**Hand-over after the visit to a builder of equipment cabinets**

Their technicians draw servers and instruments out on slides with the power on. Straight cords get caught when the equipment goes back. They want a coiled mains extension cord with a straight IEC 60320 C14 plug at one end and a C13 connector with a sideways cable exit at the other. Neither end is rewirable.

**Volume and cost:** 200,000 a year, under 4 euros each ex works.

**Room and reach**
- Reach 1.6 m from plug face to connector centreline, at a pull of 20 N or less. It must close by itself to 0.85 m.
- The coil runs in a 25 mm wide channel.
- The connector may stand 25 mm behind the inlet's rim. The inlet's recess is 16.5 mm deep.
- The plug has 31 x 22 mm of room and may be 70 mm long, cable protection included.

**Mating faces, from the standard**
- Pins 2 x 4 mm. Line pins 14 mm apart, earth midway and 4 mm off their line, all ±0.2 mm. Line pins stand 12 mm, earth 15 mm.
- Plug recess 24 to 24.5 x 16 to 16.5 mm, 16.5 mm deep.
- Connector nose 22.2 to 23 x 15.1 to 15.8 mm, at least 18 mm long. Each entry keeps 2.5 x 5 mm clear of plastic to 17 mm deep. First contact 5.65 to 7.2 mm behind the face.

**Duty and safety**
- 10 A at 250 V, continuous, in dry rooms up to 30 °C. Pins stay below 70 °C. IP20.
- Insertion under 60 N, withdrawal 10 to 50 N.
- The cable moves 2 mm at most in either end under 60 N, and holds against a twist of 0.25 Nm.
- In both ends, at least 1.5 mm of insulation over bare live metal and 2.5 mm between bare metal of different poles.

**Maker:** a cord-set firm that crimps and overmoulds. Its tools part in two halves with room for one side core. Operators load the ends by hand.

---

**What the cord has to survive**

- Three contacts share the mating force: at most 60 / 3 = 20 N of push each, and 50 / 3 = 17 N of pull.
- The 60 N cable pull and the 0.25 Nm twist must bypass the conductor joints.
- The closed coil carries 10 A continuously, with its turns touching.

In both ends, x runs rearwards from the mating face.

**Reach from a coil that fits the channel**

1. **Coil: 22 mm outside, from 6.8 mm cable, 54 turns.** At a heat-set pitch of 6.9 mm it closes to 54 x 6.9 = 373 mm. The tails and ends add 344 mm. A 25 mm coil would fill the channel. An 18 mm coil with as many turns would pull (15.2 / 11.2)³ = 2.5 times as hard, about 31 N.

2. **Pull: about 12 N at 1.6 m.** Treating the cable as a solid rod with a shear modulus of 10 MPa, the coil stretches 883 mm and 10 x 6.8⁴ x 883 / (8 x 15.2³ x 54) = 12 N. The preload that presses the turns together comes on top and may be 20 - 12 = 8 N at most. This is an estimate to be tested.

3. **Polyurethane jacket, 1.0 mm² conductors.** Polyurethane recovers from repeated stretching better than PVC. With 2.9 m of cable, the loss is 2 x 2.9 x 0.0195 x 10² = 11 W. Conductors of 0.75 mm² would lose about 15 W, which a closed coil sheds badly.

**Holding a jacket that PVC may not stick to**

4. **Two shots at each end.** An all-polyurethane end would fuse to the jacket, but the price aim favours PVC for the large outer bodies. PVC alone would depend on an uncertain bond. So a small polyurethane inner mould fuses to the last 7 mm of jacket, and a PVC body locks round its shape.
   - Fused area: π x 6.8 x 7 = 150 mm², so 60 N gives 0.4 MPa. The twist gives 250 / (150 x 3.4) = 0.5 MPa.
   - In the plug, the inner mould tapers from 19.6 x 11.4 to 9.4 x 9.4 mm and wedges in the body.
   - In the connector, a shoulder of about 54 mm² bears on the body at 60 / 54 = 1.1 MPa.

5. **Slotted reliefs.** The plug's is 23 mm long, with five slots opening alternately left and right. The connector's is 21.5 mm long, with six slots whose 4 mm bridges cross, so it bends every way. Both keep a 9 mm sleeve round the cable.

**Pins that stay on pitch in a soft plug**

6. **A hard carrier.** Soft PVC alone would let the pins wander under side load. A glass-filled PBT carrier, 3.3 mm thick, is moulded round all three. Each pin has a 4.6 mm flange locked inside it. Partitions 1.6 mm thick keep stray strands apart.

7. **Headed brass pins.** Turning 600,000 pins a year wastes brass, so they are cold headed and nickel-plated. A tubular tail is pressed round the strands.

**Turning the cable within 25 mm**

8. **The cores turn, not the jacket.** Running the jacket straight back and bending it at the coil's own radius needs 23 mm to the holder's back, 7 mm for the cores to converge, 7.6 + 3.4 mm for the bend and 3.5 mm of wall. That makes 44.5 mm, or 28 mm behind the rim, which is too much. Instead, the cores turn inside the inner mould and the cable leaves at x = 30. The block ends at x = 39, so it stands 39 - 16.5 = 22.5 mm behind the rim.

**Contacts that can move inside a moulded body**

9. **Sprung bronze contacts in hollow pockets.** PVC moulded straight round the contacts would lock their arms. A hard housing gives them room, and a holder shuts it from behind.
   - The arms stand 1.54 mm apart, so a 2 mm pin spreads each by 0.23 mm.
   - At an estimated 8 N an arm, withdrawal is 6 x 8 x 0.4 = 19 N.
   - A step in each pocket takes the pull on the contact. Posts on the holder take the push.

10. **Entries of 2.5 x 5 mm.** A pin has 0.25 mm at each side and 0.5 mm at each end. The entry continues as a groove in the pocket's roof, and the posts are notched, so the way stays clear to 17 mm.

**Tails tied down against the coil**

11. **A polyurethane eye on each tail.** Friction alone would lose the plug to the coil's 12 N in an outlet that lets go at 10 N. The connector's estimated 19 N is also less than the 20 N that the coil may pull. So an eye is fused to each straight tail, and an M4 screw and washer tie the plug's to the cabinet and the connector's to the equipment.
   - The 12 mm sleeve bonds over π x 6.8 x 12 = 256 mm², so 20 N gives 0.08 MPa.
   - Beside the 4.5 mm hole, the foot keeps 7.5 x 2.9 = 22 mm², which 20 N loads to 0.9 MPa in shear. The screw sits 10 mm off the cable's axis, so bending governs: 20 x 10 / 66 = 3 MPa, with a section modulus of 66 mm³.
   - The eye is 20 mm wide, so it passes the 25 mm channel.
   - The connector's tail is screwed down with 10 mm of slack, because unplugging moves the connector 16.5 mm across it.

**Making the pieces**

- **Cable:** bought straight, wound on an 8.4 mm mandrel, heat-set and spun into the other hand, so its turns press together. The tails stay straight.
- **Pins:** headed along their axis, so there are no undercuts in that direction.
- **Contacts:** 0.5 mm phosphor bronze strip from a progressive die, tinned.
- **Carrier, housing and holder:** injection moulded in flame-retardant PBT with 30% glass. Each parts at its rear face and needs no side core.
- **Inner moulds:** the first shot, in polyurethane. They also fill the middle, so the PVC has no thick lump to cool.
- **Tail eyes:** the same shot, in the same tools. The hole of the plug's eye opens along the pull; a side core forms that of the connector's.
- **Bodies:** the second shot, in soft PVC. The tool parts through the cable's axis, and its one side core forms the recess or the entries. The relief slots open along the pull.
- **Bought in:** cable, strip, wire and compounds. The cord has no screws of its own; those for the eyes belong to the cabinet and the equipment.

**Order of assembly**

1. Mould the carrier round three plated pins.
2. Coil and strip the cable, then crimp its cores into the pins.
3. Thread the other ends through the holder, check polarity and crimp on the contacts.
4. Push the housing over the contacts until three loops snap.
5. Mould both inner moulds and both tail eyes, then both bodies.
6. Test continuity, polarity and insulation, and gauge both faces.

**Check against the brief**

| Target | Verdict |
|---|---|
| Reach 1.6 m at 20 N or less | To be tested; 1.83 m with the coil at four times its closed length, about 12 N at 1.6 m plus the coil's preload |
| Closes to 0.85 m | 0.72 m by size; self-closing to be tested |
| 25 mm channel | Met, 22 mm |
| Connector 25 mm behind the rim | Met, 22.5 mm |
| Plug 31 x 22 x 70 mm | Met, 27.4 x 19.4 x 61 mm |
| Pins | Met by size: 2 x 4 mm, standing 12 and 15 mm; pitch tolerance to be gauged |
| Recess | Met by size, 24.1 to 24.4 x 16.2 to 16.4 mm along its 16.5 mm depth; with 0.06 mm to spare in height, to be gauged |
| Nose | Not assured: 23 x 15.8 x 19 mm is at the upper limits; width and height must come down towards mid-range, 22.6 x 15.45 mm, to leave a moulding tolerance |
| Entries clear to 17 mm | Clear as drawn, but 2.5 x 5 mm is the very least allowed; the entries must grow by what the moulding can vary |
| First contact | Met; a 2 mm thick pin meets the arms 6.4 mm behind the face |
| Insertion and withdrawal | To be tested; withdrawal about 19 N |
| Cable anchorage and twist | To be tested |
| 1.5 mm over live metal | Met; the least is about 2.2 mm of plastic at the nose's sides, and the plug's live blades stand 4 mm clear of the shroud's wall |
| 2.5 mm between poles | Met, at least 2.8 mm, with the contact arms spread |
| 10 A continuous, pins below 70 °C | Missed: the closed coil reaches about 76 °C, and common PVC cores take 70 °C; pins to be tested |
| IP20 | To be tested; contacts lie 5.8 mm behind the face |
| 200,000 a year | Served by dies and moulds; output to be proved |
| 4 euros | Not costed; PVC bodies and headed pins serve it |

**Weak spots**

- Nothing stops the coil from being overstretched. Past about four times its closed length it is expected to take a set. The builder must confirm that no slide draws the cord beyond 1.83 m; otherwise it needs a stop.
- Friction alone holds each end until both eyes are screwed down, so a cord left loose can cut the power to a drawn-out server. The eyes cost an M4 fixing point on the cabinet and one on the equipment. The builder has yet to agree to both, and release waits for that answer. The plug draws back along its own tail, so its eye must be unscrewed before it is unplugged.
- The closed coil sheds about 10 W from 0.026 m². At 10 W/m²K that is a rise of nearly 40 K, so it needs a heat test. Warm copper makes it 12 W and 46 K, or 76 °C in a 30 °C room, and common PVC cores are rated for 70 °C. The conductors must grow to 1.5 mm², for 12 / 1.5 = 8 W and 31 K; the thicker cable's pull, coil diameter and crimps, and the turn of its cores in the connector, have to be worked out again.
- The housing must withstand the PVC's holding pressure, which is limited to 10 MPa. Its walls are to be tested at that pressure.
- There is no water seal, and a damaged end means a new cord.

**Hot coil: not yet cured in the model**

The model that follows still has the 1.0 mm² cable. It holds up the release, because it can overheat the cores.

design.py (build123d, millimetres) builds the pieces and their assembly, and ends with product, the parts list, where each made piece names the folder of its shop programs. Its other words: bodies: what moves as one, the first standing still; joins: how the copies of a body hold; flexible: thin and springy; cables: drawn only; order: each copy with the way it comes from, and how far; set: formed after fitting; yearly: how many are made in a year; spec: the ratings, loads, sizes and flows of such a product; tools: tool points with their payload.

FILE: design.py
"""Coiled mains cord, 10 A 250 V: IEC 60320 C14 plug to side-entry C13 connector."""

import functools
import math

from build123d import *


# In both ends x runs from the mating face to the rear, earth lies toward +z, and z = 0 is the parting.
DRAFT, CORE_DRAFT, FACE_R = 1, 0.5, 0.4

# IEC 60320 C13 nose and C14 (sheet E) recess
POLE_PITCH, EARTH_OFFSET = 14, 4
POLE_Y, POLE_Z = POLE_PITCH / 2, EARTH_OFFSET / 2
PLUG_POLES = {"live": (POLE_Y, -POLE_Z), "neutral": (-POLE_Y, -POLE_Z), "earth": (0, POLE_Z)}
CONNECTOR_POLES = {pole: (-y, z) for pole, (y, z) in PLUG_POLES.items()}
PIN_T, PIN_W, LINE_REACH, EARTH_REACH = 2, 4, 12, 15
NOSE_W, NOSE_H, NOSE_L, NOSE_BEVEL, NOSE_R = 23, 15.8, 19, 4.9, 2.5
RECESS_W, RECESS_H, RECESS_L, RECESS_BEVEL, RECESS_R = 24.25, 16.3, 16.5, 5.1, 2.2
ENTRY_W, ENTRY_H, FREE_DEPTH = 2.5, 5, 17  # the C13 slots behind their mouths, clear for an inlet's pins to this depth

# Cable, bought straight and coiled here; a polyurethane jacket over 3 x 1.0 mm2
CABLE_D, COIL_D = 6.8, 22
COIL_R = (COIL_D - CABLE_D) / 2
CORE_D, CORE_R = 2.4, 1.45  # 0.6 of insulation
CORE_ANGLES = {"live": 90, "neutral": 210, "earth": 330}  # seen at the connector; the cores lie untwisted
WIRE_W, WIRE_T, WIRE_R, STRIPPED = 1.9, 0.46, 0.22, 3.5  # the strands, squeezed by a sixth in the crimp
COIL_PITCH = 6.9  # as heat-set: a straight coil, turn on turn, between straight tails

# Rows: degrees turned about the cable, degrees bent, radius, pitch, straight after it
TIGHT = 7.25
COIL_LAY = [(8, -0.9, 7.6), (12, -0.4, 7.35), (3, -5.5, TIGHT), (3, -8, TIGHT), (6, -19.5, TIGHT), (3, -13.5, TIGHT), (7, 0.1, 7.5), (10, 1.4, 7.9)]  # turns, degrees between them, pitch
CONNECTOR_TAIL = [(0, 0, 0, 0, 29), (58, 32, 40, 0, 87), (90, 8, 40, 0, 4)]
COIL = [(105, 285, COIL_R, -8, 0), *[(swing, 360, COIL_R, -pitch, 0) for turns, swing, pitch in COIL_LAY for _ in range(turns)], (0, 450, COIL_R, -8.4, 0)]  # left-handed
PLUG_TAIL = [(0, 0, 0, 0, 2), (90, 48, 25, 0, 17), (-15, 12, 60, 0, 75), (0, 0, 0, 0, 30)]
LAY, PLUG_ROLL = CONNECTOR_TAIL + COIL + PLUG_TAIL, 148
COIL_START, COIL_HEADING = (122.5, 165), 181.5

# Flex reliefs: from, to, root and tip diameter
PLUG_RELIEF, CONNECTOR_RELIEF = (38, 61, 16, 13), (11, 32.5, 16, 15)
SLOT_W, SLOT_DRAFT, TIP_R = 1.2, 2, 1.2
SLEEVE_D = 9  # floor of the slots
PLUG_SLOT_X, PLUG_SLOT_PITCH, PLUG_SLOTS, SLOT_LAP = 41, 4, 5, 0.5
CONNECTOR_SLOT_Y, CONNECTOR_SLOT_PITCH, CONNECTOR_SLOTS, BRIDGE = 14.7, 3, 6, 4

# Plug body; rows are x, width, height, bevel
SHROUD_W, SHROUD_H, SHROUD_L, SHROUD_BEVEL, SHROUD_R = 27.4, 19.4, 17, 5.8, 3.5
GRIP = [(18, 25.8, 19.4, 5.1), (21.4, 25.6, 19.3, 5), (24.8, 24.6, 19, 4.6), (28.2, 22.2, 18, 3.8), (31.6, 17.6, 16.4, 3), (35, 11.5, 15, 2.4)]
LABEL_X, LABEL_L, LABEL_W, FIELD_DEPTH = 21.5, 6, 13.5, 0.4
COLLAR_X, COLLAR_L, COLLAR_W, COLLAR_H, COLLAR_R = 36.3, 6.8, 18.8, 16.4, 3.2

# Connector body
BLOCK_W, BLOCK_H, BLOCK_END, BLOCK_R, EDGE_R = 24, 18, 39, 1.8, 0.6
FIELD_X, FIELD_L, FIELD_W = 29, 17, 18.5
RIB_X, RIB_PITCH, RIB_W, RIBS = 34.2, 1, 0.5, 6
DISC_X, DISC_D, EXIT_X = 12, 8, 30
MOUTH_W, MOUTH_H = 3.3, 5.4

# Pins and carrier
TIP_L, TIP_D, PIN_R = 2.2, 1.2, 0.3
FLANGE_X, FLANGE_T, FLANGE_D = 19.2, 0.8, 4.6
TUBE_D, BORE_D, BORE_X, BELL, CRIMP_X, CRIMP_WALL, PIN_END = 2.8, 1.6, 21.3, 0.2, 22, 0.65, 25
CARRIER_X, CARRIER_T, CARRIER_W, CARRIER_H, CARRIER_BEVEL = 17.7, 3.3, 21, 12.6, 3
FIN_T, FIN_H, FIN_L = 1.6, 8, 4.5

# Socket contact, about its pin's axis
STRIP_T, BEND_R, ROOT_R = 0.5, 1, 1
CHANNEL_W, THROAT, FLARE = 2.5, 1.45, 2.4
TIP_X, THROAT_X, ARM_X, BOX_X, BOX_END, BARREL_X, BARREL_END = 5.9, 7.1, 9.8, 11.8, 16.4, 18.2, 21
FLOOR_Z, NECK_TOP, WING_TOP, ARM_LOW, ARM_TOP = -3.8, -1.6, -1.2, -1.8, 2.1
BARREL_Z, CRIMP_H, CURL_R = FLOOR_Z + WIRE_T / 2, 1.8, 0.8
ARM_LINE = [(x, (gap + STRIP_T) / 2) for x, gap in [(BOX_X, CHANNEL_W), (ARM_X, CHANNEL_W), (THROAT_X, THROAT), (TIP_X, FLARE)]]

# Contact housing and holder
HOUSING_X, HOUSING_R, WALL, POCKET_W, POCKET_R, PLAY = 2.5, 2.9, 1.3, 4.2, 1.3, 0.1
POCKET_TOP, STEP_Z, POCKET_LOW = ARM_TOP + PLAY, -ENTRY_H / 2, FLOOR_Z - STRIP_T - PLAY
ENTRY_L, SEAT_W, SEAT_H, SEAT_L = 3, 3.1, 5.3, 0.6
HOLDER_X, HOLDER_T, HOLDER_W, HOLDER_H, HOLE_TAPER = 21.4, 1.6, 21.2, 11.4, 10
HOLDER_END, POST_W, POST_T, POST_Z = HOLDER_X + HOLDER_T, 4.3, 1.4, 1.5
LOOP_Y, LOOP_Z, LOOP_W, LOOP_T, LOOP_X, WINDOW_W = 6, 3.95, 3.4, 1, 12.5, 1.6
CATCH_X, CATCH_W, CATCH_H, RAMP_L, RAMP_H = 14.4, 1.2, 0.45, 1.2, 0.55

# Inner moulds and the cut ends of the jacket, which reaches 7 into each
PLUG_INNER = [(CARRIER_X + CARRIER_T, 19.6, 11.4, 2.4), (27, 19.4, 11.4, 2.4), (30, 16.6, 10.6, 2.2), (33.5, 11.2, 9.6, 2), (39.4, 9.4, 9.4, 2)]
INNER_END, INNER_W, INNER_H, INNER_R, NECK_D, NECK_END = 35.5, 19.6, 9.2, 4, 8.8, 13
ANCHOR_L, CLAMP_L = 7, 14  # the cable runs on beyond each relief, through the mould's clamp
PLUG_JACKET_X, CONNECTOR_JACKET_Y = PLUG_INNER[-1][0] - ANCHOR_L, NECK_END - ANCHOR_L

# Eyes on the tails: sleeve, thickness of the foot, and how far its end and its M4 hole lie from the cable's axis
EYE_D, EYE_L, EYE_T, EYE_REACH, EYE_HOLE_X, EYE_HOLE_D = 10, 12, 3, 15, 10, 4.5

# Places and directions that the cores pass between crimp and jacket; earth is the longest at both ends
PLUG_LOOPS = {"live": [], "neutral": [], "earth": [((29, 3.2, 2.2), (1, 0, 0))]}
CONNECTOR_LOOPS = {
    "live": [((25.3, -4.7, 1.8), (0, 1, 0.2)), ((27.6, -2.4, 2.4), (1, 0, 0))],
    "neutral": [((28.7, 2, 0.8), (0, -1, -0.3))],
    "earth": [((29.5, 4, -2.4), (1, 0, 0)), ((33, 0.5, -1.8), (0, -1, 0.2))],
}

EXIT = Plane((EXIT_X, 0, 0), x_dir=(1, 0, 0), z_dir=(0, -1, 0))
PIN_SEATS = {pole: Pos(0, y, z) for pole, (y, z) in PLUG_POLES.items()}
CONTACT_SEATS = {pole: Pos(0, y, z) * Rot(X=180 * (z < 0)) for pole, (y, z) in CONNECTOR_POLES.items()}  # barrels inward
LATCHES = [(LOOP_Y, LOOP_Z), (-LOOP_Y, LOOP_Z), (0, -LOOP_Z)]
LATCH_SEATS = [Pos(0, y, z) * Rot(X=180 * (z < 0)) for y, z in LATCHES]
PIN_WIRE, CONTACT_WIRE = Pos(PIN_END + 0.5, 0, 0), Pos(HOLDER_X, 0, BARREL_Z)
CRIMPS = {pole: (seat * CONTACT_WIRE).position for pole, seat in CONTACT_SEATS.items()}
CONNECTOR_CUT = EXIT.offset(CONNECTOR_JACKET_Y)
PLUG_CUT = Plane((PLUG_JACKET_X, 0, 0), x_dir=(0, 1, 0), z_dir=(-1, 0, 0))
PLUG_TWIST = 270 - CORE_ANGLES["earth"]  # in the plug, earth leaves the jacket on the side of its pin


def across(x, y=0, z=0):
    return Plane((x, y, z), x_dir=(0, 1, 0), z_dir=(1, 0, 0))


def rod(plane, start, end, diameter):
    return Solid.make_cylinder(diameter / 2, end - start, plane.offset(start))


def keyed(width, height, bevel, radius, draft=DRAFT):
    """Outline with two bevelled corners above and two round ones below; its sides lean in from the parting."""
    y, z, lean = width / 2, height / 2, math.tan(math.radians(draft))
    side = [(y - lean * z, -z), *([(y, 0)] if draft else []), (y - lean * (z - bevel), z - bevel), (y - bevel, z)]
    with BuildSketch() as outline:
        Polygon(*side, *[(-u, v) for u, v in reversed(side)], align=None)
        fillet([v for v in outline.vertices() if v.Y > 0.1], radius / 3)
        fillet(outline.vertices().group_by(Axis.Y)[0], radius)
    return outline.sketch


def slot(x, y, outline, z=0):
    """A slot of a flex relief, open to both halves of the mould from z outward."""
    with BuildPart() as part:
        extrude(Pos(x, y, z) * outline, amount=10, taper=-SLOT_DRAFT)
        mirror(about=Plane.XY)
    return part.part


def relief(plane, sizes, slots):
    """Tapered flex relief along the plane's normal; its slots stop on a sleeve round the cable."""
    start, end, root, tip = sizes
    with BuildPart() as part:
        with BuildSketch(Plane(plane.origin, plane.x_dir, -plane.y_dir)) as profile:
            Polygon((0, start), (root / 2, start), (tip / 2, end - 0.3), (CABLE_D / 2, end), (0, end), align=None)
            fillet(profile.vertices().sort_by(Axis.X)[-2], TIP_R)
        revolve(axis=Axis(plane.origin, plane.z_dir))
        add(slots, mode=Mode.SUBTRACT)
        add(rod(plane, start, end - 1, SLEEVE_D))
    return part.part


# ---- The cord

def stations(rows):
    """Planes square to the cable, a few millimetres apart along its way."""
    planes, turned = [Plane.XY], 0
    for turn, angle, radius, pitch, straight in rows:
        turned += turn
        arcs, feeds = math.ceil(math.radians(angle) * radius / 6), math.ceil(straight / 6) if angle else 1
        for _ in range(arcs):
            arc = Pos(radius, pitch * angle / arcs / 360) * Rot(Y=angle / arcs) * Pos(-radius, 0)
            planes.append(Plane(planes[-1].location * Rot(Z=turned) * arc * Rot(Z=-turned)))
        for _ in range(feeds):
            planes.append(planes[-1].offset(straight / feeds))
    return planes


STATIONS, LEAD_IN = stations(LAY), CONNECTOR_TAIL + COIL[:1]
FIRST_TURN = stations(LEAD_IN)[-1].location * Rot(Z=sum(row[0] for row in LEAD_IN))
CONNECTOR_ON_CORD = CONNECTOR_CUT.location.inverse()
PLUG_ON_CORD = STATIONS[-1].location * Rot(Z=PLUG_ROLL) * PLUG_CUT.location.inverse()
EYE_SEATS = [STATIONS[8].location * Rot(Z=90), STATIONS[-6].location * Rot(Z=PLUG_ROLL)]  # on straight cable, beyond the moulds' clamps


def bridge(start, leave, end, arrive):
    """A line, or two tangent arcs, from one place and direction to the next."""
    chord = end - start
    if leave.cross(arrive).length + leave.cross(chord).length < 1e-6:
        return [Edge.make_line(start, end)]
    ahead = chord.dot(leave + arrive)
    arm = chord.length**2 / (ahead + math.sqrt(ahead**2 + 2 * (1 - leave.dot(arrive)) * chord.length**2))
    middle = (start + end + (leave - arrive) * arm) / 2
    return [Edge.make_tangent_arc(start, leave, middle), Edge.make_tangent_arc(middle, end - arrive * arm - middle, end)]


def swept(places, diameter):
    with BuildPart() as part:
        with BuildSketch(Plane(places[0][0], z_dir=places[0][1])):
            Circle(diameter / 2)
        sweep(path=Wire([edge for a, b in zip(places, places[1:]) for edge in bridge(*a, *b)]))
    return part.part


def make_coiled_cable():
    """As it lies: a tail into each end, and the coil between them. The three cores are listed under "cables"."""
    # the jacket is drawn solid, so the mass lacks the copper
    points = [plane.origin for plane in STATIONS]
    ways = [STATIONS[0].z_dir] * 2 + [(b - a).normalized() for a, b in zip(points[1:], points[3:-1])] + [STATIONS[-1].z_dir] * 2
    return swept(list(zip(points, ways)), CABLE_D)


def fan(start, loops, cut, angle):
    """Places and directions of a core, from behind its crimp into the cut end of the jacket."""
    end = cut.from_local_coords(Vector(CORE_R, 0).rotate(Axis.Z, angle))
    return [(start.origin, start.z_dir), *((Vector(at), Vector(way).normalized()) for at, way in loops), (end, cut.z_dir)]


def plug_fan(pole):
    return fan(across(PIN_WIRE.position.X, *PLUG_POLES[pole]), PLUG_LOOPS[pole], PLUG_CUT.reverse(), -CORE_ANGLES[pole] - PLUG_TWIST)


def connector_fan(pole):
    return fan(across(*CRIMPS[pole]).offset(HOLDER_T), CONNECTOR_LOOPS[pole], CONNECTOR_CUT, CORE_ANGLES[pole])


def make_tail_eye():
    """Fused to the jacket; a screw through its foot keeps the coil's pull off the plug or the connector."""
    radius = EYE_D / 2
    top = radius - EYE_T
    with BuildPart() as part:
        with BuildSketch():
            Circle(radius)
            Polygon((0, 0), (radius, 0), (radius + 0.1, top), (EYE_REACH, top + 0.2), (EYE_REACH, radius), (0, radius), align=None)
        extrude(amount=EYE_L / 2, both=True)
        with BuildSketch(Plane.XZ), Locations((EYE_HOLE_X, 0)):
            Circle(EYE_HOLE_D / 2)
        extrude(amount=EYE_D, both=True, mode=Mode.SUBTRACT)
        add(rod(Plane.XY, -EYE_L, EYE_L, CABLE_D), mode=Mode.SUBTRACT)
    return part.part


def make_stripped_end():
    with BuildPart() as part:
        with BuildSketch(across(0)):
            RectangleRounded(WIRE_W, WIRE_T, WIRE_R)
        extrude(amount=-STRIPPED)
    return part.part


def core_way(pole):
    """Places and directions of one core, unbroken from its socket contact through the jacket to its pin."""
    twist = (PLUG_ROLL + PLUG_TWIST) / (len(STATIONS) - 1)
    inside = [plane.location * Rot(Z=CORE_ANGLES[pole] + k * twist) * Pos(CORE_R, 0) for k, plane in enumerate(STATIONS)]
    first = [CONNECTOR_ON_CORD * plane.location for plane in [across(*CRIMPS[pole]), *(Plane(at, z_dir=way) for at, way in connector_fan(pole)[:-1])]]
    last = [PLUG_ON_CORD * Plane(at, z_dir=-way).location for at, way in plug_fan(pole)[-2::-1]]
    return [Plane(CORD_AT * place) for place in first + inside + last]


# ---- The plug

def pin_profile(reach):
    """Radius and x: the point, the body up to the back of the flange that locks it in the carrier, and the tubular tail."""
    tip, back = RECESS_L - reach, FLANGE_X + FLANGE_T
    tail = [(TUBE_D / 2, back), (TUBE_D / 2, PIN_END), (BORE_D / 2 + BELL, PIN_END), (BORE_D / 2, PIN_END - 2 * BELL), (BORE_D / 2, BORE_X), (0, BORE_X)]
    return [(0, tip), (TIP_D / 2, tip), (FLANGE_D / 2, tip + TIP_L), (FLANGE_D / 2, back), *tail]


def open_pin(reach):
    """As headed, with the flats of its blade and the tube still round."""
    with BuildPart() as part:
        with BuildSketch():
            Polygon(*[(x, r) for r, x in pin_profile(reach)], align=None)
        revolve(axis=Axis.X)
        with BuildSketch(across(0)):
            Circle(FLANGE_D)
            RectangleRounded(PIN_T, PIN_W, PIN_R, mode=Mode.SUBTRACT)
        extrude(amount=FLANGE_X, mode=Mode.SUBTRACT)
    return part.part


def make_pin(reach):
    """As crimped: the seamless tube is pressed onto the strands from all sides."""
    with BuildPart() as part:
        add(open_pin(reach))
        split(bisect_by=across(CRIMP_X), keep=Keep.BOTTOM)
        with BuildSketch(across(CRIMP_X)):
            RectangleRounded(WIRE_W + 2 * CRIMP_WALL, WIRE_T + 2 * CRIMP_WALL, WIRE_R + CRIMP_WALL)
            RectangleRounded(WIRE_W, WIRE_T, WIRE_R, mode=Mode.SUBTRACT)
        extrude(amount=PIN_END - CRIMP_X)
    return part.part


def make_line_pin():
    return make_pin(LINE_REACH)


def make_earth_pin():
    return make_pin(EARTH_REACH)


@functools.cache
def placed_pins(state=make_pin):
    return [seat * state(reach) for seat, reach in zip(PIN_SEATS.values(), (LINE_REACH, LINE_REACH, EARTH_REACH))]


@functools.cache
def carrier_shape():
    with BuildPart() as part:
        with BuildSketch(across(CARRIER_X + CARRIER_T)):
            add(keyed(CARRIER_W, CARRIER_H, CARRIER_BEVEL, 1.5, draft=0))
        extrude(amount=-CARRIER_T, taper=DRAFT)
        with BuildSketch(across(CARRIER_X + CARRIER_T)), GridLocations(POLE_Y, 0, 2, 1):  # partitions between the crimps
            RectangleRounded(FIN_T, FIN_H, 0.5)
        extrude(amount=FIN_L, taper=DRAFT)
    return part.part


def make_pin_carrier():
    with BuildPart() as part:
        add(carrier_shape())
        add(placed_pins(open_pin), mode=Mode.SUBTRACT)
    return part.part


def plug_cable():
    return rod(across(0), PLUG_JACKET_X, PLUG_RELIEF[1] + CLAMP_L, CABLE_D)


def wired_carrier():
    """All that stands in the mould for the plug's first shot."""
    wires = [seat * part for seat in PIN_SEATS.values() for part in (rod(across(0), BORE_X, CRIMP_X, BORE_D), PIN_WIRE * make_stripped_end())]
    return [carrier_shape(), *placed_pins(), *wires, *(swept(plug_fan(pole), CORE_D) for pole in PLUG_POLES), plug_cable()]


@functools.cache
def plug_inner_shape():
    with BuildPart() as part:
        loft([across(x) * keyed(w, h, bevel, bevel) for x, w, h, bevel in PLUG_INNER], ruled=True)
    return part.part


def make_plug_inner_mould():
    """It fuses with the jacket, and its taper wedges in the body under a pull."""
    with BuildPart() as part:
        add(plug_inner_shape())
        add(wired_carrier(), mode=Mode.SUBTRACT)
    return part.part


@functools.cache
def plug_shape():
    with BuildPart() as part:
        shroud = keyed(SHROUD_W, SHROUD_H, SHROUD_BEVEL, SHROUD_R)
        rows = [across(x) * keyed(w, h, bevel, SHROUD_R * w / SHROUD_W) for x, w, h, bevel in GRIP]
        loft([across(0) * shroud, across(SHROUD_L) * shroud, rows[0]], ruled=True)
        fillet(part.faces().sort_by(Axis.X)[0].edges(), FACE_R)
        loft(rows)
        with BuildPart() as collar:
            with BuildSketch(), Locations((COLLAR_X, 0)):
                RectangleRounded(COLLAR_L, COLLAR_W, COLLAR_R)
            extrude(amount=COLLAR_H / 2, taper=DRAFT)
            fillet(collar.edges().group_by(Axis.Z)[-1], COLLAR_R - 0.4)
            mirror(about=Plane.XY)
        with BuildSketch(mode=Mode.PRIVATE) as round_ended:
            SlotOverall(10, SLOT_W, rotation=90)
        slots = [slot(PLUG_SLOT_X + k * PLUG_SLOT_PITCH, (5 - SLOT_LAP) * (1 if k % 2 else -1), round_ended.sketch) for k in range(PLUG_SLOTS)]
        add(relief(across(0), PLUG_RELIEF, slots))
        with BuildSketch(Plane.XY.offset(SHROUD_H / 2 - FIELD_DEPTH)), Locations((LABEL_X, 0)):
            RectangleRounded(LABEL_L, LABEL_W, 0.8)
        extrude(amount=1, taper=-10, mode=Mode.SUBTRACT)
    return part.part


def recess(grow=1):
    """IEC 60320 C14: the standard's sizes hold at half the depth. Its core is grown across for the shrinkage."""
    spread = RECESS_L * math.tan(math.radians(CORE_DRAFT))
    with BuildPart() as part:
        with BuildSketch(across(0)):
            add(keyed(*(size * grow for size in (RECESS_W + spread, RECESS_H + spread, RECESS_BEVEL, RECESS_R)), draft=0))
        extrude(amount=RECESS_L, taper=CORE_DRAFT)
    return part.part


def make_plug_body():
    with BuildPart() as part:
        add(plug_shape())
        add([recess(), carrier_shape(), plug_inner_shape(), plug_cable(), *placed_pins()], mode=Mode.SUBTRACT)
    return part.part


# ---- The connector

def channel(width, top, radius=BEND_R):
    """Section of the contact: a U of that inside width, up to z = top."""
    with BuildSketch() as section:
        with Locations((0, FLOOR_Z + 5)):
            RectangleRounded(width + 2 * STRIP_T, 10 + 2 * STRIP_T, radius + STRIP_T)
            RectangleRounded(width, 10, radius, mode=Mode.SUBTRACT)
        split(bisect_by=Plane.XZ.offset(-top))
    return section.sketch

def contact_front():
    """Box and two spring arms. The pin spreads each arm by 0.23, which then presses with 8 N; three pins draw out at about 20 N."""
    with BuildPart() as part:
        with BuildSketch(Plane.XY.offset(ARM_LOW)):
            with BuildLine():
                FilletPolyline(*ARM_LINE, radius=BEND_R + STRIP_T / 2)
            trace(line_width=STRIP_T)
        extrude(amount=ARM_TOP - ARM_LOW, dir=(0, 0, 1))
        mirror(about=Plane.XZ)
        extrude(across(BOX_X - ROOT_R) * channel(CHANNEL_W, ARM_TOP), amount=BOX_END - BOX_X + ROOT_R, dir=(1, 0, 0))
        with BuildSketch(Plane.XZ), Locations((BOX_X, ARM_LOW)):
            RectangleRounded(4 * ROOT_R, 4 * ROOT_R, ROOT_R, align=Align.MAX)
        extrude(amount=CHANNEL_W, both=True, mode=Mode.SUBTRACT)
    return part.part


def make_socket_contact():
    """As crimped: behind a low neck, which keeps the crimp off the box, both wings curl down into the strands and meet."""
    with BuildPart() as part:
        add(contact_front())
        loft([across(BOX_END) * channel(CHANNEL_W, NECK_TOP), across(BARREL_X) * channel(WIRE_W, NECK_TOP, WIRE_R)])
        width, shoulder = WIRE_W + 2 * STRIP_T, CRIMP_H - CURL_R
        with BuildSketch(across(BARREL_X, 0, FLOOR_Z - STRIP_T)) as barrel:
            Rectangle(width, shoulder, align=(Align.CENTER, Align.MIN))
            fillet(barrel.vertices().group_by(Axis.Y)[0], WIRE_R + STRIP_T)
            with Locations((0, shoulder)), GridLocations(width - 2 * CURL_R, 0, 2, 1):
                Circle(CURL_R)
            with Locations((0, STRIP_T + WIRE_T / 2)):
                RectangleRounded(WIRE_W, WIRE_T, WIRE_R, mode=Mode.SUBTRACT)
        extrude(amount=BARREL_END - BARREL_X)
    return part.part

@functools.cache
def housing_shape():
    """A block round the three pockets, with a catch for each of the holder's loops."""
    tube = POCKET_W + 2 * WALL
    with BuildPart() as part:
        with BuildSketch(across(HOUSING_X)) as outline:
            Rectangle(POLE_PITCH + tube, 2 * (WALL - POCKET_LOW - POLE_Z))
            fillet(outline.vertices().group_by(Axis.Y)[-1], HOUSING_R)  # clear of the nose's bevels
            with Locations(*CONNECTOR_POLES.values()):
                RectangleRounded(tube, ENTRY_H + 2 * WALL, 0.6)
        extrude(amount=HOLDER_X - HOUSING_X, taper=-CORE_DRAFT)
        with BuildSketch(across(HOLDER_X)), Locations(*LATCHES):
            Rectangle(CATCH_W, 2 * CATCH_H)
        extrude(amount=CATCH_X - HOLDER_X, taper=CORE_DRAFT)
    return part.part


def seat_cone():
    """Lead-in of an entry; the mould's blade seals and bears on it."""
    with BuildPart() as part:
        with BuildSketch(across(HOUSING_X)):
            Rectangle(SEAT_W, SEAT_H)
        with BuildSketch(across(HOUSING_X + SEAT_L)):
            Rectangle(ENTRY_W, ENTRY_H)
        loft()
    return part.part


def pocket():
    """Room for one contact to flex in; the step in its floor stops the contact when a pin is drawn out.
    The entry runs on as a groove in the roof, whose shoulders keep the contact in place."""
    with BuildPart() as part:
        with BuildSketch(across(HOUSING_X + SEAT_L)):
            Rectangle(ENTRY_W, ENTRY_H)
        extrude(amount=ENTRY_L - SEAT_L)
        with BuildSketch(across(HOUSING_X + ENTRY_L)):
            Rectangle(ENTRY_W, ENTRY_H)
            with Locations((0, STEP_Z)):
                RectangleRounded(POCKET_W, POCKET_TOP - STEP_Z, 0.3, align=(Align.CENTER, Align.MIN))
        extrude(amount=HOLDER_X - HOUSING_X - ENTRY_L, taper=-CORE_DRAFT)
        with BuildSketch(across(BOX_X - PLAY, 0, POCKET_LOW)):
            RectangleRounded(CHANNEL_W + 2 * (STRIP_T + PLAY), -POCKET_LOW, POCKET_R, align=(Align.CENTER, Align.MIN))
        extrude(amount=HOLDER_X - BOX_X + PLAY, taper=-CORE_DRAFT)
    return part.part


def make_contact_housing():
    with BuildPart() as part:
        add(housing_shape())
        add([seat * room for seat in CONTACT_SEATS.values() for room in (seat_cone(), pocket())], mode=Mode.SUBTRACT)
    return part.part


def window():
    """The opening of a loop, which runs on as a notch in the plate's rim."""
    with BuildPart() as part:
        with BuildSketch(across(HOLDER_END, 0, -PLAY)):
            Rectangle(WINDOW_W, 2 * WINDOW_W, align=(Align.CENTER, Align.MIN))
        extrude(amount=CATCH_X - PLAY - HOLDER_END, taper=CORE_DRAFT)
    return part.part


def loop():
    """Two legs and a crossbar, whose ramp lifts it by 0.4 over the catch; that strains the legs by 1%."""
    with BuildPart() as part:
        with BuildSketch(across(HOLDER_X)):
            Rectangle(LOOP_W, LOOP_T, align=(Align.CENTER, Align.MIN))
        extrude(amount=LOOP_X - HOLDER_X, taper=CORE_DRAFT)
        add(window(), mode=Mode.SUBTRACT)
        with BuildSketch(Plane.XZ):
            Polygon((LOOP_X, 0), (LOOP_X + RAMP_L, 0), (LOOP_X, RAMP_H), align=None)
        extrude(amount=LOOP_W, both=True, mode=Mode.SUBTRACT)
    return part.part


def core_holes():
    with BuildPart() as part:
        with BuildSketch(across(HOLDER_X)), Locations([(y, z) for _, y, z in CRIMPS.values()]):
            Circle((CORE_D + PLAY) / 2)
        extrude(amount=HOLDER_T, taper=-HOLE_TAPER)
    return part.part


def holder_plate():
    with BuildPart() as part:
        with BuildSketch(across(HOLDER_X)):
            RectangleRounded(HOLDER_W, HOLDER_H, 0.6)
        extrude(amount=HOLDER_T)
        add([seat * window() for seat in LATCH_SEATS], mode=Mode.SUBTRACT)
    return part.part


def make_contact_holder():
    """Threaded on the cores before they are crimped.
    Its three loops snap on the housing, its plate shuts the pockets, and its posts take the push on the contacts."""
    with BuildPart() as part:
        add(holder_plate())
        add(core_holes(), mode=Mode.SUBTRACT)
        with BuildSketch(across(HOLDER_X)), Locations([(y, math.copysign(POLE_Z + POST_Z, z)) for y, z in CONNECTOR_POLES.values()]):
            RectangleRounded(POST_W, POST_T, 0.3)
        extrude(amount=BOX_END + PLAY - HOLDER_X, taper=CORE_DRAFT)
        with BuildSketch(across(0)), Locations(*CONNECTOR_POLES.values()):  # each post is forked round the pin's way
            Rectangle(ENTRY_W, ENTRY_H)
        extrude(amount=FREE_DEPTH, mode=Mode.SUBTRACT)
        add([seat * loop() for seat in LATCH_SEATS])
    return part.part


@functools.cache
def latched_shape():
    """Housing and holder as the melt meets them; it presses the loops onto the housing."""
    with BuildPart() as part:
        add([housing_shape(), holder_plate()])
        with BuildSketch(across(HOLDER_X)), Locations(*LATCHES):
            Rectangle(LOOP_W, 2 * LOOP_T)
        extrude(amount=LOOP_X - HOLDER_X)
    return part.part


def connector_cable():
    return rod(EXIT, CONNECTOR_JACKET_Y, CONNECTOR_RELIEF[1] + CLAMP_L, CABLE_D)


@functools.cache
def connector_inner_shape():
    with BuildPart() as part:
        with BuildSketch() as plan:
            Rectangle(INNER_END, INNER_W, align=(Align.MIN, Align.CENTER))
            fillet(plan.vertices().group_by(Axis.X)[-1].sort_by(Axis.Y)[-1], INNER_R)
        extrude(amount=INNER_H / 2, taper=DRAFT)
        mirror(about=Plane.XY)
        split(bisect_by=across(HOLDER_END))
        add(rod(EXIT, 0, NECK_END, NECK_D))
    return part.part


def make_connector_inner_mould():
    """It fuses with the jacket, and its shoulder bears on the body under a pull."""
    with BuildPart() as part:
        add(connector_inner_shape())
        add([*(swept(connector_fan(pole), CORE_D) for pole in CONNECTOR_POLES), connector_cable()], mode=Mode.SUBTRACT)
    return part.part


@functools.cache
def connector_shape():
    with BuildPart() as part:
        with BuildSketch(across(0)):  # IEC 60320 C13
            add(keyed(NOSE_W, NOSE_H, NOSE_BEVEL, NOSE_R))
        extrude(amount=NOSE_L + 1)
        fillet(part.faces().sort_by(Axis.X)[0].edges(), FACE_R)
        with BuildSketch(Plane.XY.offset(FIELD_DEPTH - NOSE_H / 2)), Locations((DISC_X, 0)):
            Circle(DISC_D / 2)
        extrude(amount=-1, taper=-10, mode=Mode.SUBTRACT)
        with BuildPart() as block:
            with BuildSketch() as plan:
                with Locations(((NOSE_L + BLOCK_END) / 2, 0)):
                    Rectangle(BLOCK_END - NOSE_L, BLOCK_W)
                fillet(plan.vertices().group_by(Axis.X)[-1], BLOCK_R)
            extrude(amount=BLOCK_H / 2, taper=DRAFT)
            fillet(block.edges().group_by(Axis.Z)[-1], EDGE_R)
            floor = Plane.XY.offset(BLOCK_H / 2 - FIELD_DEPTH)
            with BuildSketch(floor), Locations((FIELD_X, 0)):
                RectangleRounded(FIELD_L, FIELD_W, 0.5)
            extrude(amount=1, taper=-10, mode=Mode.SUBTRACT)
            with BuildSketch(floor), Locations((RIB_X, 0)), GridLocations(RIB_PITCH, 0, RIBS, 1):
                Rectangle(RIB_W, FIELD_W - 0.6)
            extrude(amount=FIELD_DEPTH, taper=10)
            mirror(about=Plane.XY)  # the same grip underneath
        slots = []
        for k in range(CONNECTOR_SLOTS):  # crossed, so that it bends every way
            y = -CONNECTOR_SLOT_Y - k * CONNECTOR_SLOT_PITCH
            if k % 2:
                slots += [slot(EXIT_X + side * (BRIDGE / 2 + 5), y, Face.make_rect(10, SLOT_W)) for side in (1, -1)]
            else:
                slots += [slot(EXIT_X, y, Face.make_rect(20, SLOT_W), BRIDGE / 2)]
        add(relief(EXIT, CONNECTOR_RELIEF, slots))
    return part.part


def funnels():
    with BuildPart() as part:
        for y, z in CONNECTOR_POLES.values():
            with BuildSketch(across(0, y, z)):
                Rectangle(MOUTH_W, MOUTH_H)
            with BuildSketch(across(HOUSING_X, y, z)):
                Rectangle(SEAT_W, SEAT_H)
            loft()
    return part.part


def make_connector_body():
    with BuildPart() as part:
        add(connector_shape())
        add([funnels(), latched_shape(), connector_inner_shape(), connector_cable()], mode=Mode.SUBTRACT)
    return part.part


CORD_AT = Pos(*COIL_START, COIL_D / 2) * Rot(Z=COIL_HEADING - 90) * Rot(X=180) * FIRST_TURN.inverse()
PLUG_AT, CONNECTOR_AT = CORD_AT * PLUG_ON_CORD, CORD_AT * CONNECTOR_ON_CORD

if __name__ == "__main__":
    wire, line_pin, contact, eye = make_stripped_end(), make_line_pin(), make_socket_contact(), make_tail_eye()
    assembly = Compound(children=[
        CORD_AT * make_coiled_cable(),  # Coiled cable-1
        *[PLUG_AT * seat * PIN_WIRE * wire for seat in PIN_SEATS.values()],  # Stripped end
        *[CONNECTOR_AT * seat * CONTACT_WIRE * wire for seat in CONTACT_SEATS.values()],  # Stripped end
        PLUG_AT * PIN_SEATS["live"] * line_pin,  # Line pin-1
        PLUG_AT * PIN_SEATS["neutral"] * line_pin,  # Line pin-2
        PLUG_AT * PIN_SEATS["earth"] * make_earth_pin(),  # Earth pin-1
        PLUG_AT * make_pin_carrier(),  # Pin carrier-1
        PLUG_AT * make_plug_inner_mould(),  # Plug inner mould-1
        PLUG_AT * make_plug_body(),  # Plug body-1
        *[CONNECTOR_AT * seat * contact for seat in CONTACT_SEATS.values()],  # Socket contact
        CONNECTOR_AT * make_contact_holder(),  # Contact holder-1
        CONNECTOR_AT * make_contact_housing(),  # Contact housing-1
        CONNECTOR_AT * make_connector_inner_mould(),  # Connector inner mould-1
        CONNECTOR_AT * make_connector_body(),  # Connector body-1
        *[CORD_AT * seat * eye for seat in EYE_SEATS],  # Tail eye
    ])

WIRES = [f"Stripped end-{k}" for k in range(1, 7)]
PINS = ["Line pin-1", "Line pin-2", "Earth pin-1"]
CONTACTS = ["Socket contact-1", "Socket contact-2", "Socket contact-3"]
EYES = ["Tail eye-1", "Tail eye-2"]
PLUG_FRONT, CONNECTOR_FRONT = -Plane(PLUG_AT).x_dir, -Plane(CONNECTOR_AT).x_dir
COLOURS = {"live": "brown plastic", "neutral": "blue plastic", "earth": "green plastic"}  # earth is green and yellow

product = {
    "name": "Coiled mains cord, C14 plug to angled C13 connector",
    "yearly": 200000,
    "pieces": {
        "Coiled cable": {"folder": "coiled_cable", "material": "TPU", "finish": "#0b0b0c plastic"},
        "Stripped end": {"bought": "stranded copper 1.0 mm2, the bare end of a cable core", "material": "copper", "finish": "copper", "flexible": True},
        "Line pin": {"folder": "line_pin", "material": "brass C260", "finish": "nickel", "set": True},
        "Earth pin": {"folder": "earth_pin", "material": "brass C260", "finish": "nickel", "set": True},
        "Pin carrier": {"folder": "pin_carrier", "material": "PBT-GF30 V0", "finish": "white plastic"},
        "Plug inner mould": {"folder": "plug_inner_mould", "material": "TPU", "finish": "grey plastic"},
        "Plug body": {"folder": "plug_body", "material": "PVC", "finish": "#232325 plastic"},
        "Socket contact": {"folder": "socket_contact", "material": "phosphor bronze", "finish": "tin", "flexible": True, "set": True},
        "Contact holder": {"folder": "contact_holder", "material": "PBT-GF30 V0", "finish": "black plastic"},
        "Contact housing": {"folder": "contact_housing", "material": "PBT-GF30 V0", "finish": "black plastic"},
        "Connector inner mould": {"folder": "connector_inner_mould", "material": "TPU", "finish": "grey plastic"},
        "Connector body": {"folder": "connector_body", "material": "PVC", "finish": "#232325 plastic"},
        "Tail eye": {"folder": "tail_eye", "material": "TPU", "finish": "grey plastic"},
    },
    "bodies": {"cord": ["Coiled cable-1"]},
    "joins": [
        *[["Pin carrier-1", pin, "overmould"] for pin in PINS],
        *[[terminal, wire, "crimp"] for terminal, wire in zip(PINS + CONTACTS, WIRES)],
        *[["Plug inner mould-1", name, "overmould"] for name in ("Pin carrier-1", "Coiled cable-1", *PINS, *WIRES[:3])],
        *[["Plug body-1", name, "overmould"] for name in ("Pin carrier-1", "Plug inner mould-1", "Coiled cable-1", *PINS)],
        ["Contact holder-1", "Contact housing-1", "snap"],
        *[["Connector inner mould-1", name, "overmould"] for name in ("Contact holder-1", "Coiled cable-1")],
        *[[eye, "Coiled cable-1", "overmould"] for eye in EYES],
        *[["Connector body-1", name, "overmould"] for name in ("Contact housing-1", "Contact holder-1", "Connector inner mould-1", "Coiled cable-1")],
    ],
    "cables": [{"d": CORE_D, "finish": colour, "through": [["cord", plane.origin, plane.z_dir] for plane in core_way(pole)]} for pole, colour in COLOURS.items()],
    "order": [
        {"put": ["Coiled cable-1", *WIRES]},  # the stripped ends are the cable's own conductors, listed apart for their crimps
        {"group": "pin insert", "steps": [{"put": PINS}, {"put": ["Pin carrier-1"], "from": PLUG_FRONT, "travel": 25}]},  # moulded round the pins
        {"put": ["@pin insert"], "from": PLUG_FRONT, "travel": 15},
        {"put": ["Contact holder-1"], "from": CONNECTOR_FRONT, "travel": 15},  # each core is drawn 9 further through it for crimping
        {"put": CONTACTS, "from": CONNECTOR_FRONT, "travel": 15},
        {"put": ["Contact housing-1"], "from": CONNECTOR_FRONT, "travel": 25},
        {"put": ["Plug inner mould-1"], "from": [0, 0, 1], "travel": 25},  # these six are moulded in place
        {"put": ["Connector inner mould-1"], "from": [0, 0, 1], "travel": 25},
        {"put": EYES, "from": [0, 0, 1], "travel": 25},
        {"put": ["Plug body-1"], "from": [0, 0, 1], "travel": 30},
        {"put": ["Connector body-1"], "from": [0, 0, 1], "travel": 35},
    ],
    "spec": {
        "volts": 250,
        "ip": 20,
        "live": {name: 250 for name in CONTACTS[:2]},  # the pins are live only when the outlet fills their shroud
        "mates": [["Connector body-1", "C13"], ["Plug body-1", "C14"]],
        "swap": {"pull": -CONNECTOR_FRONT, "grip": "Connector body-1", "tools": False},  # no latch: the contacts' friction holds it
        "amps": {name: 10 for name in PINS + CONTACTS},
    },
}
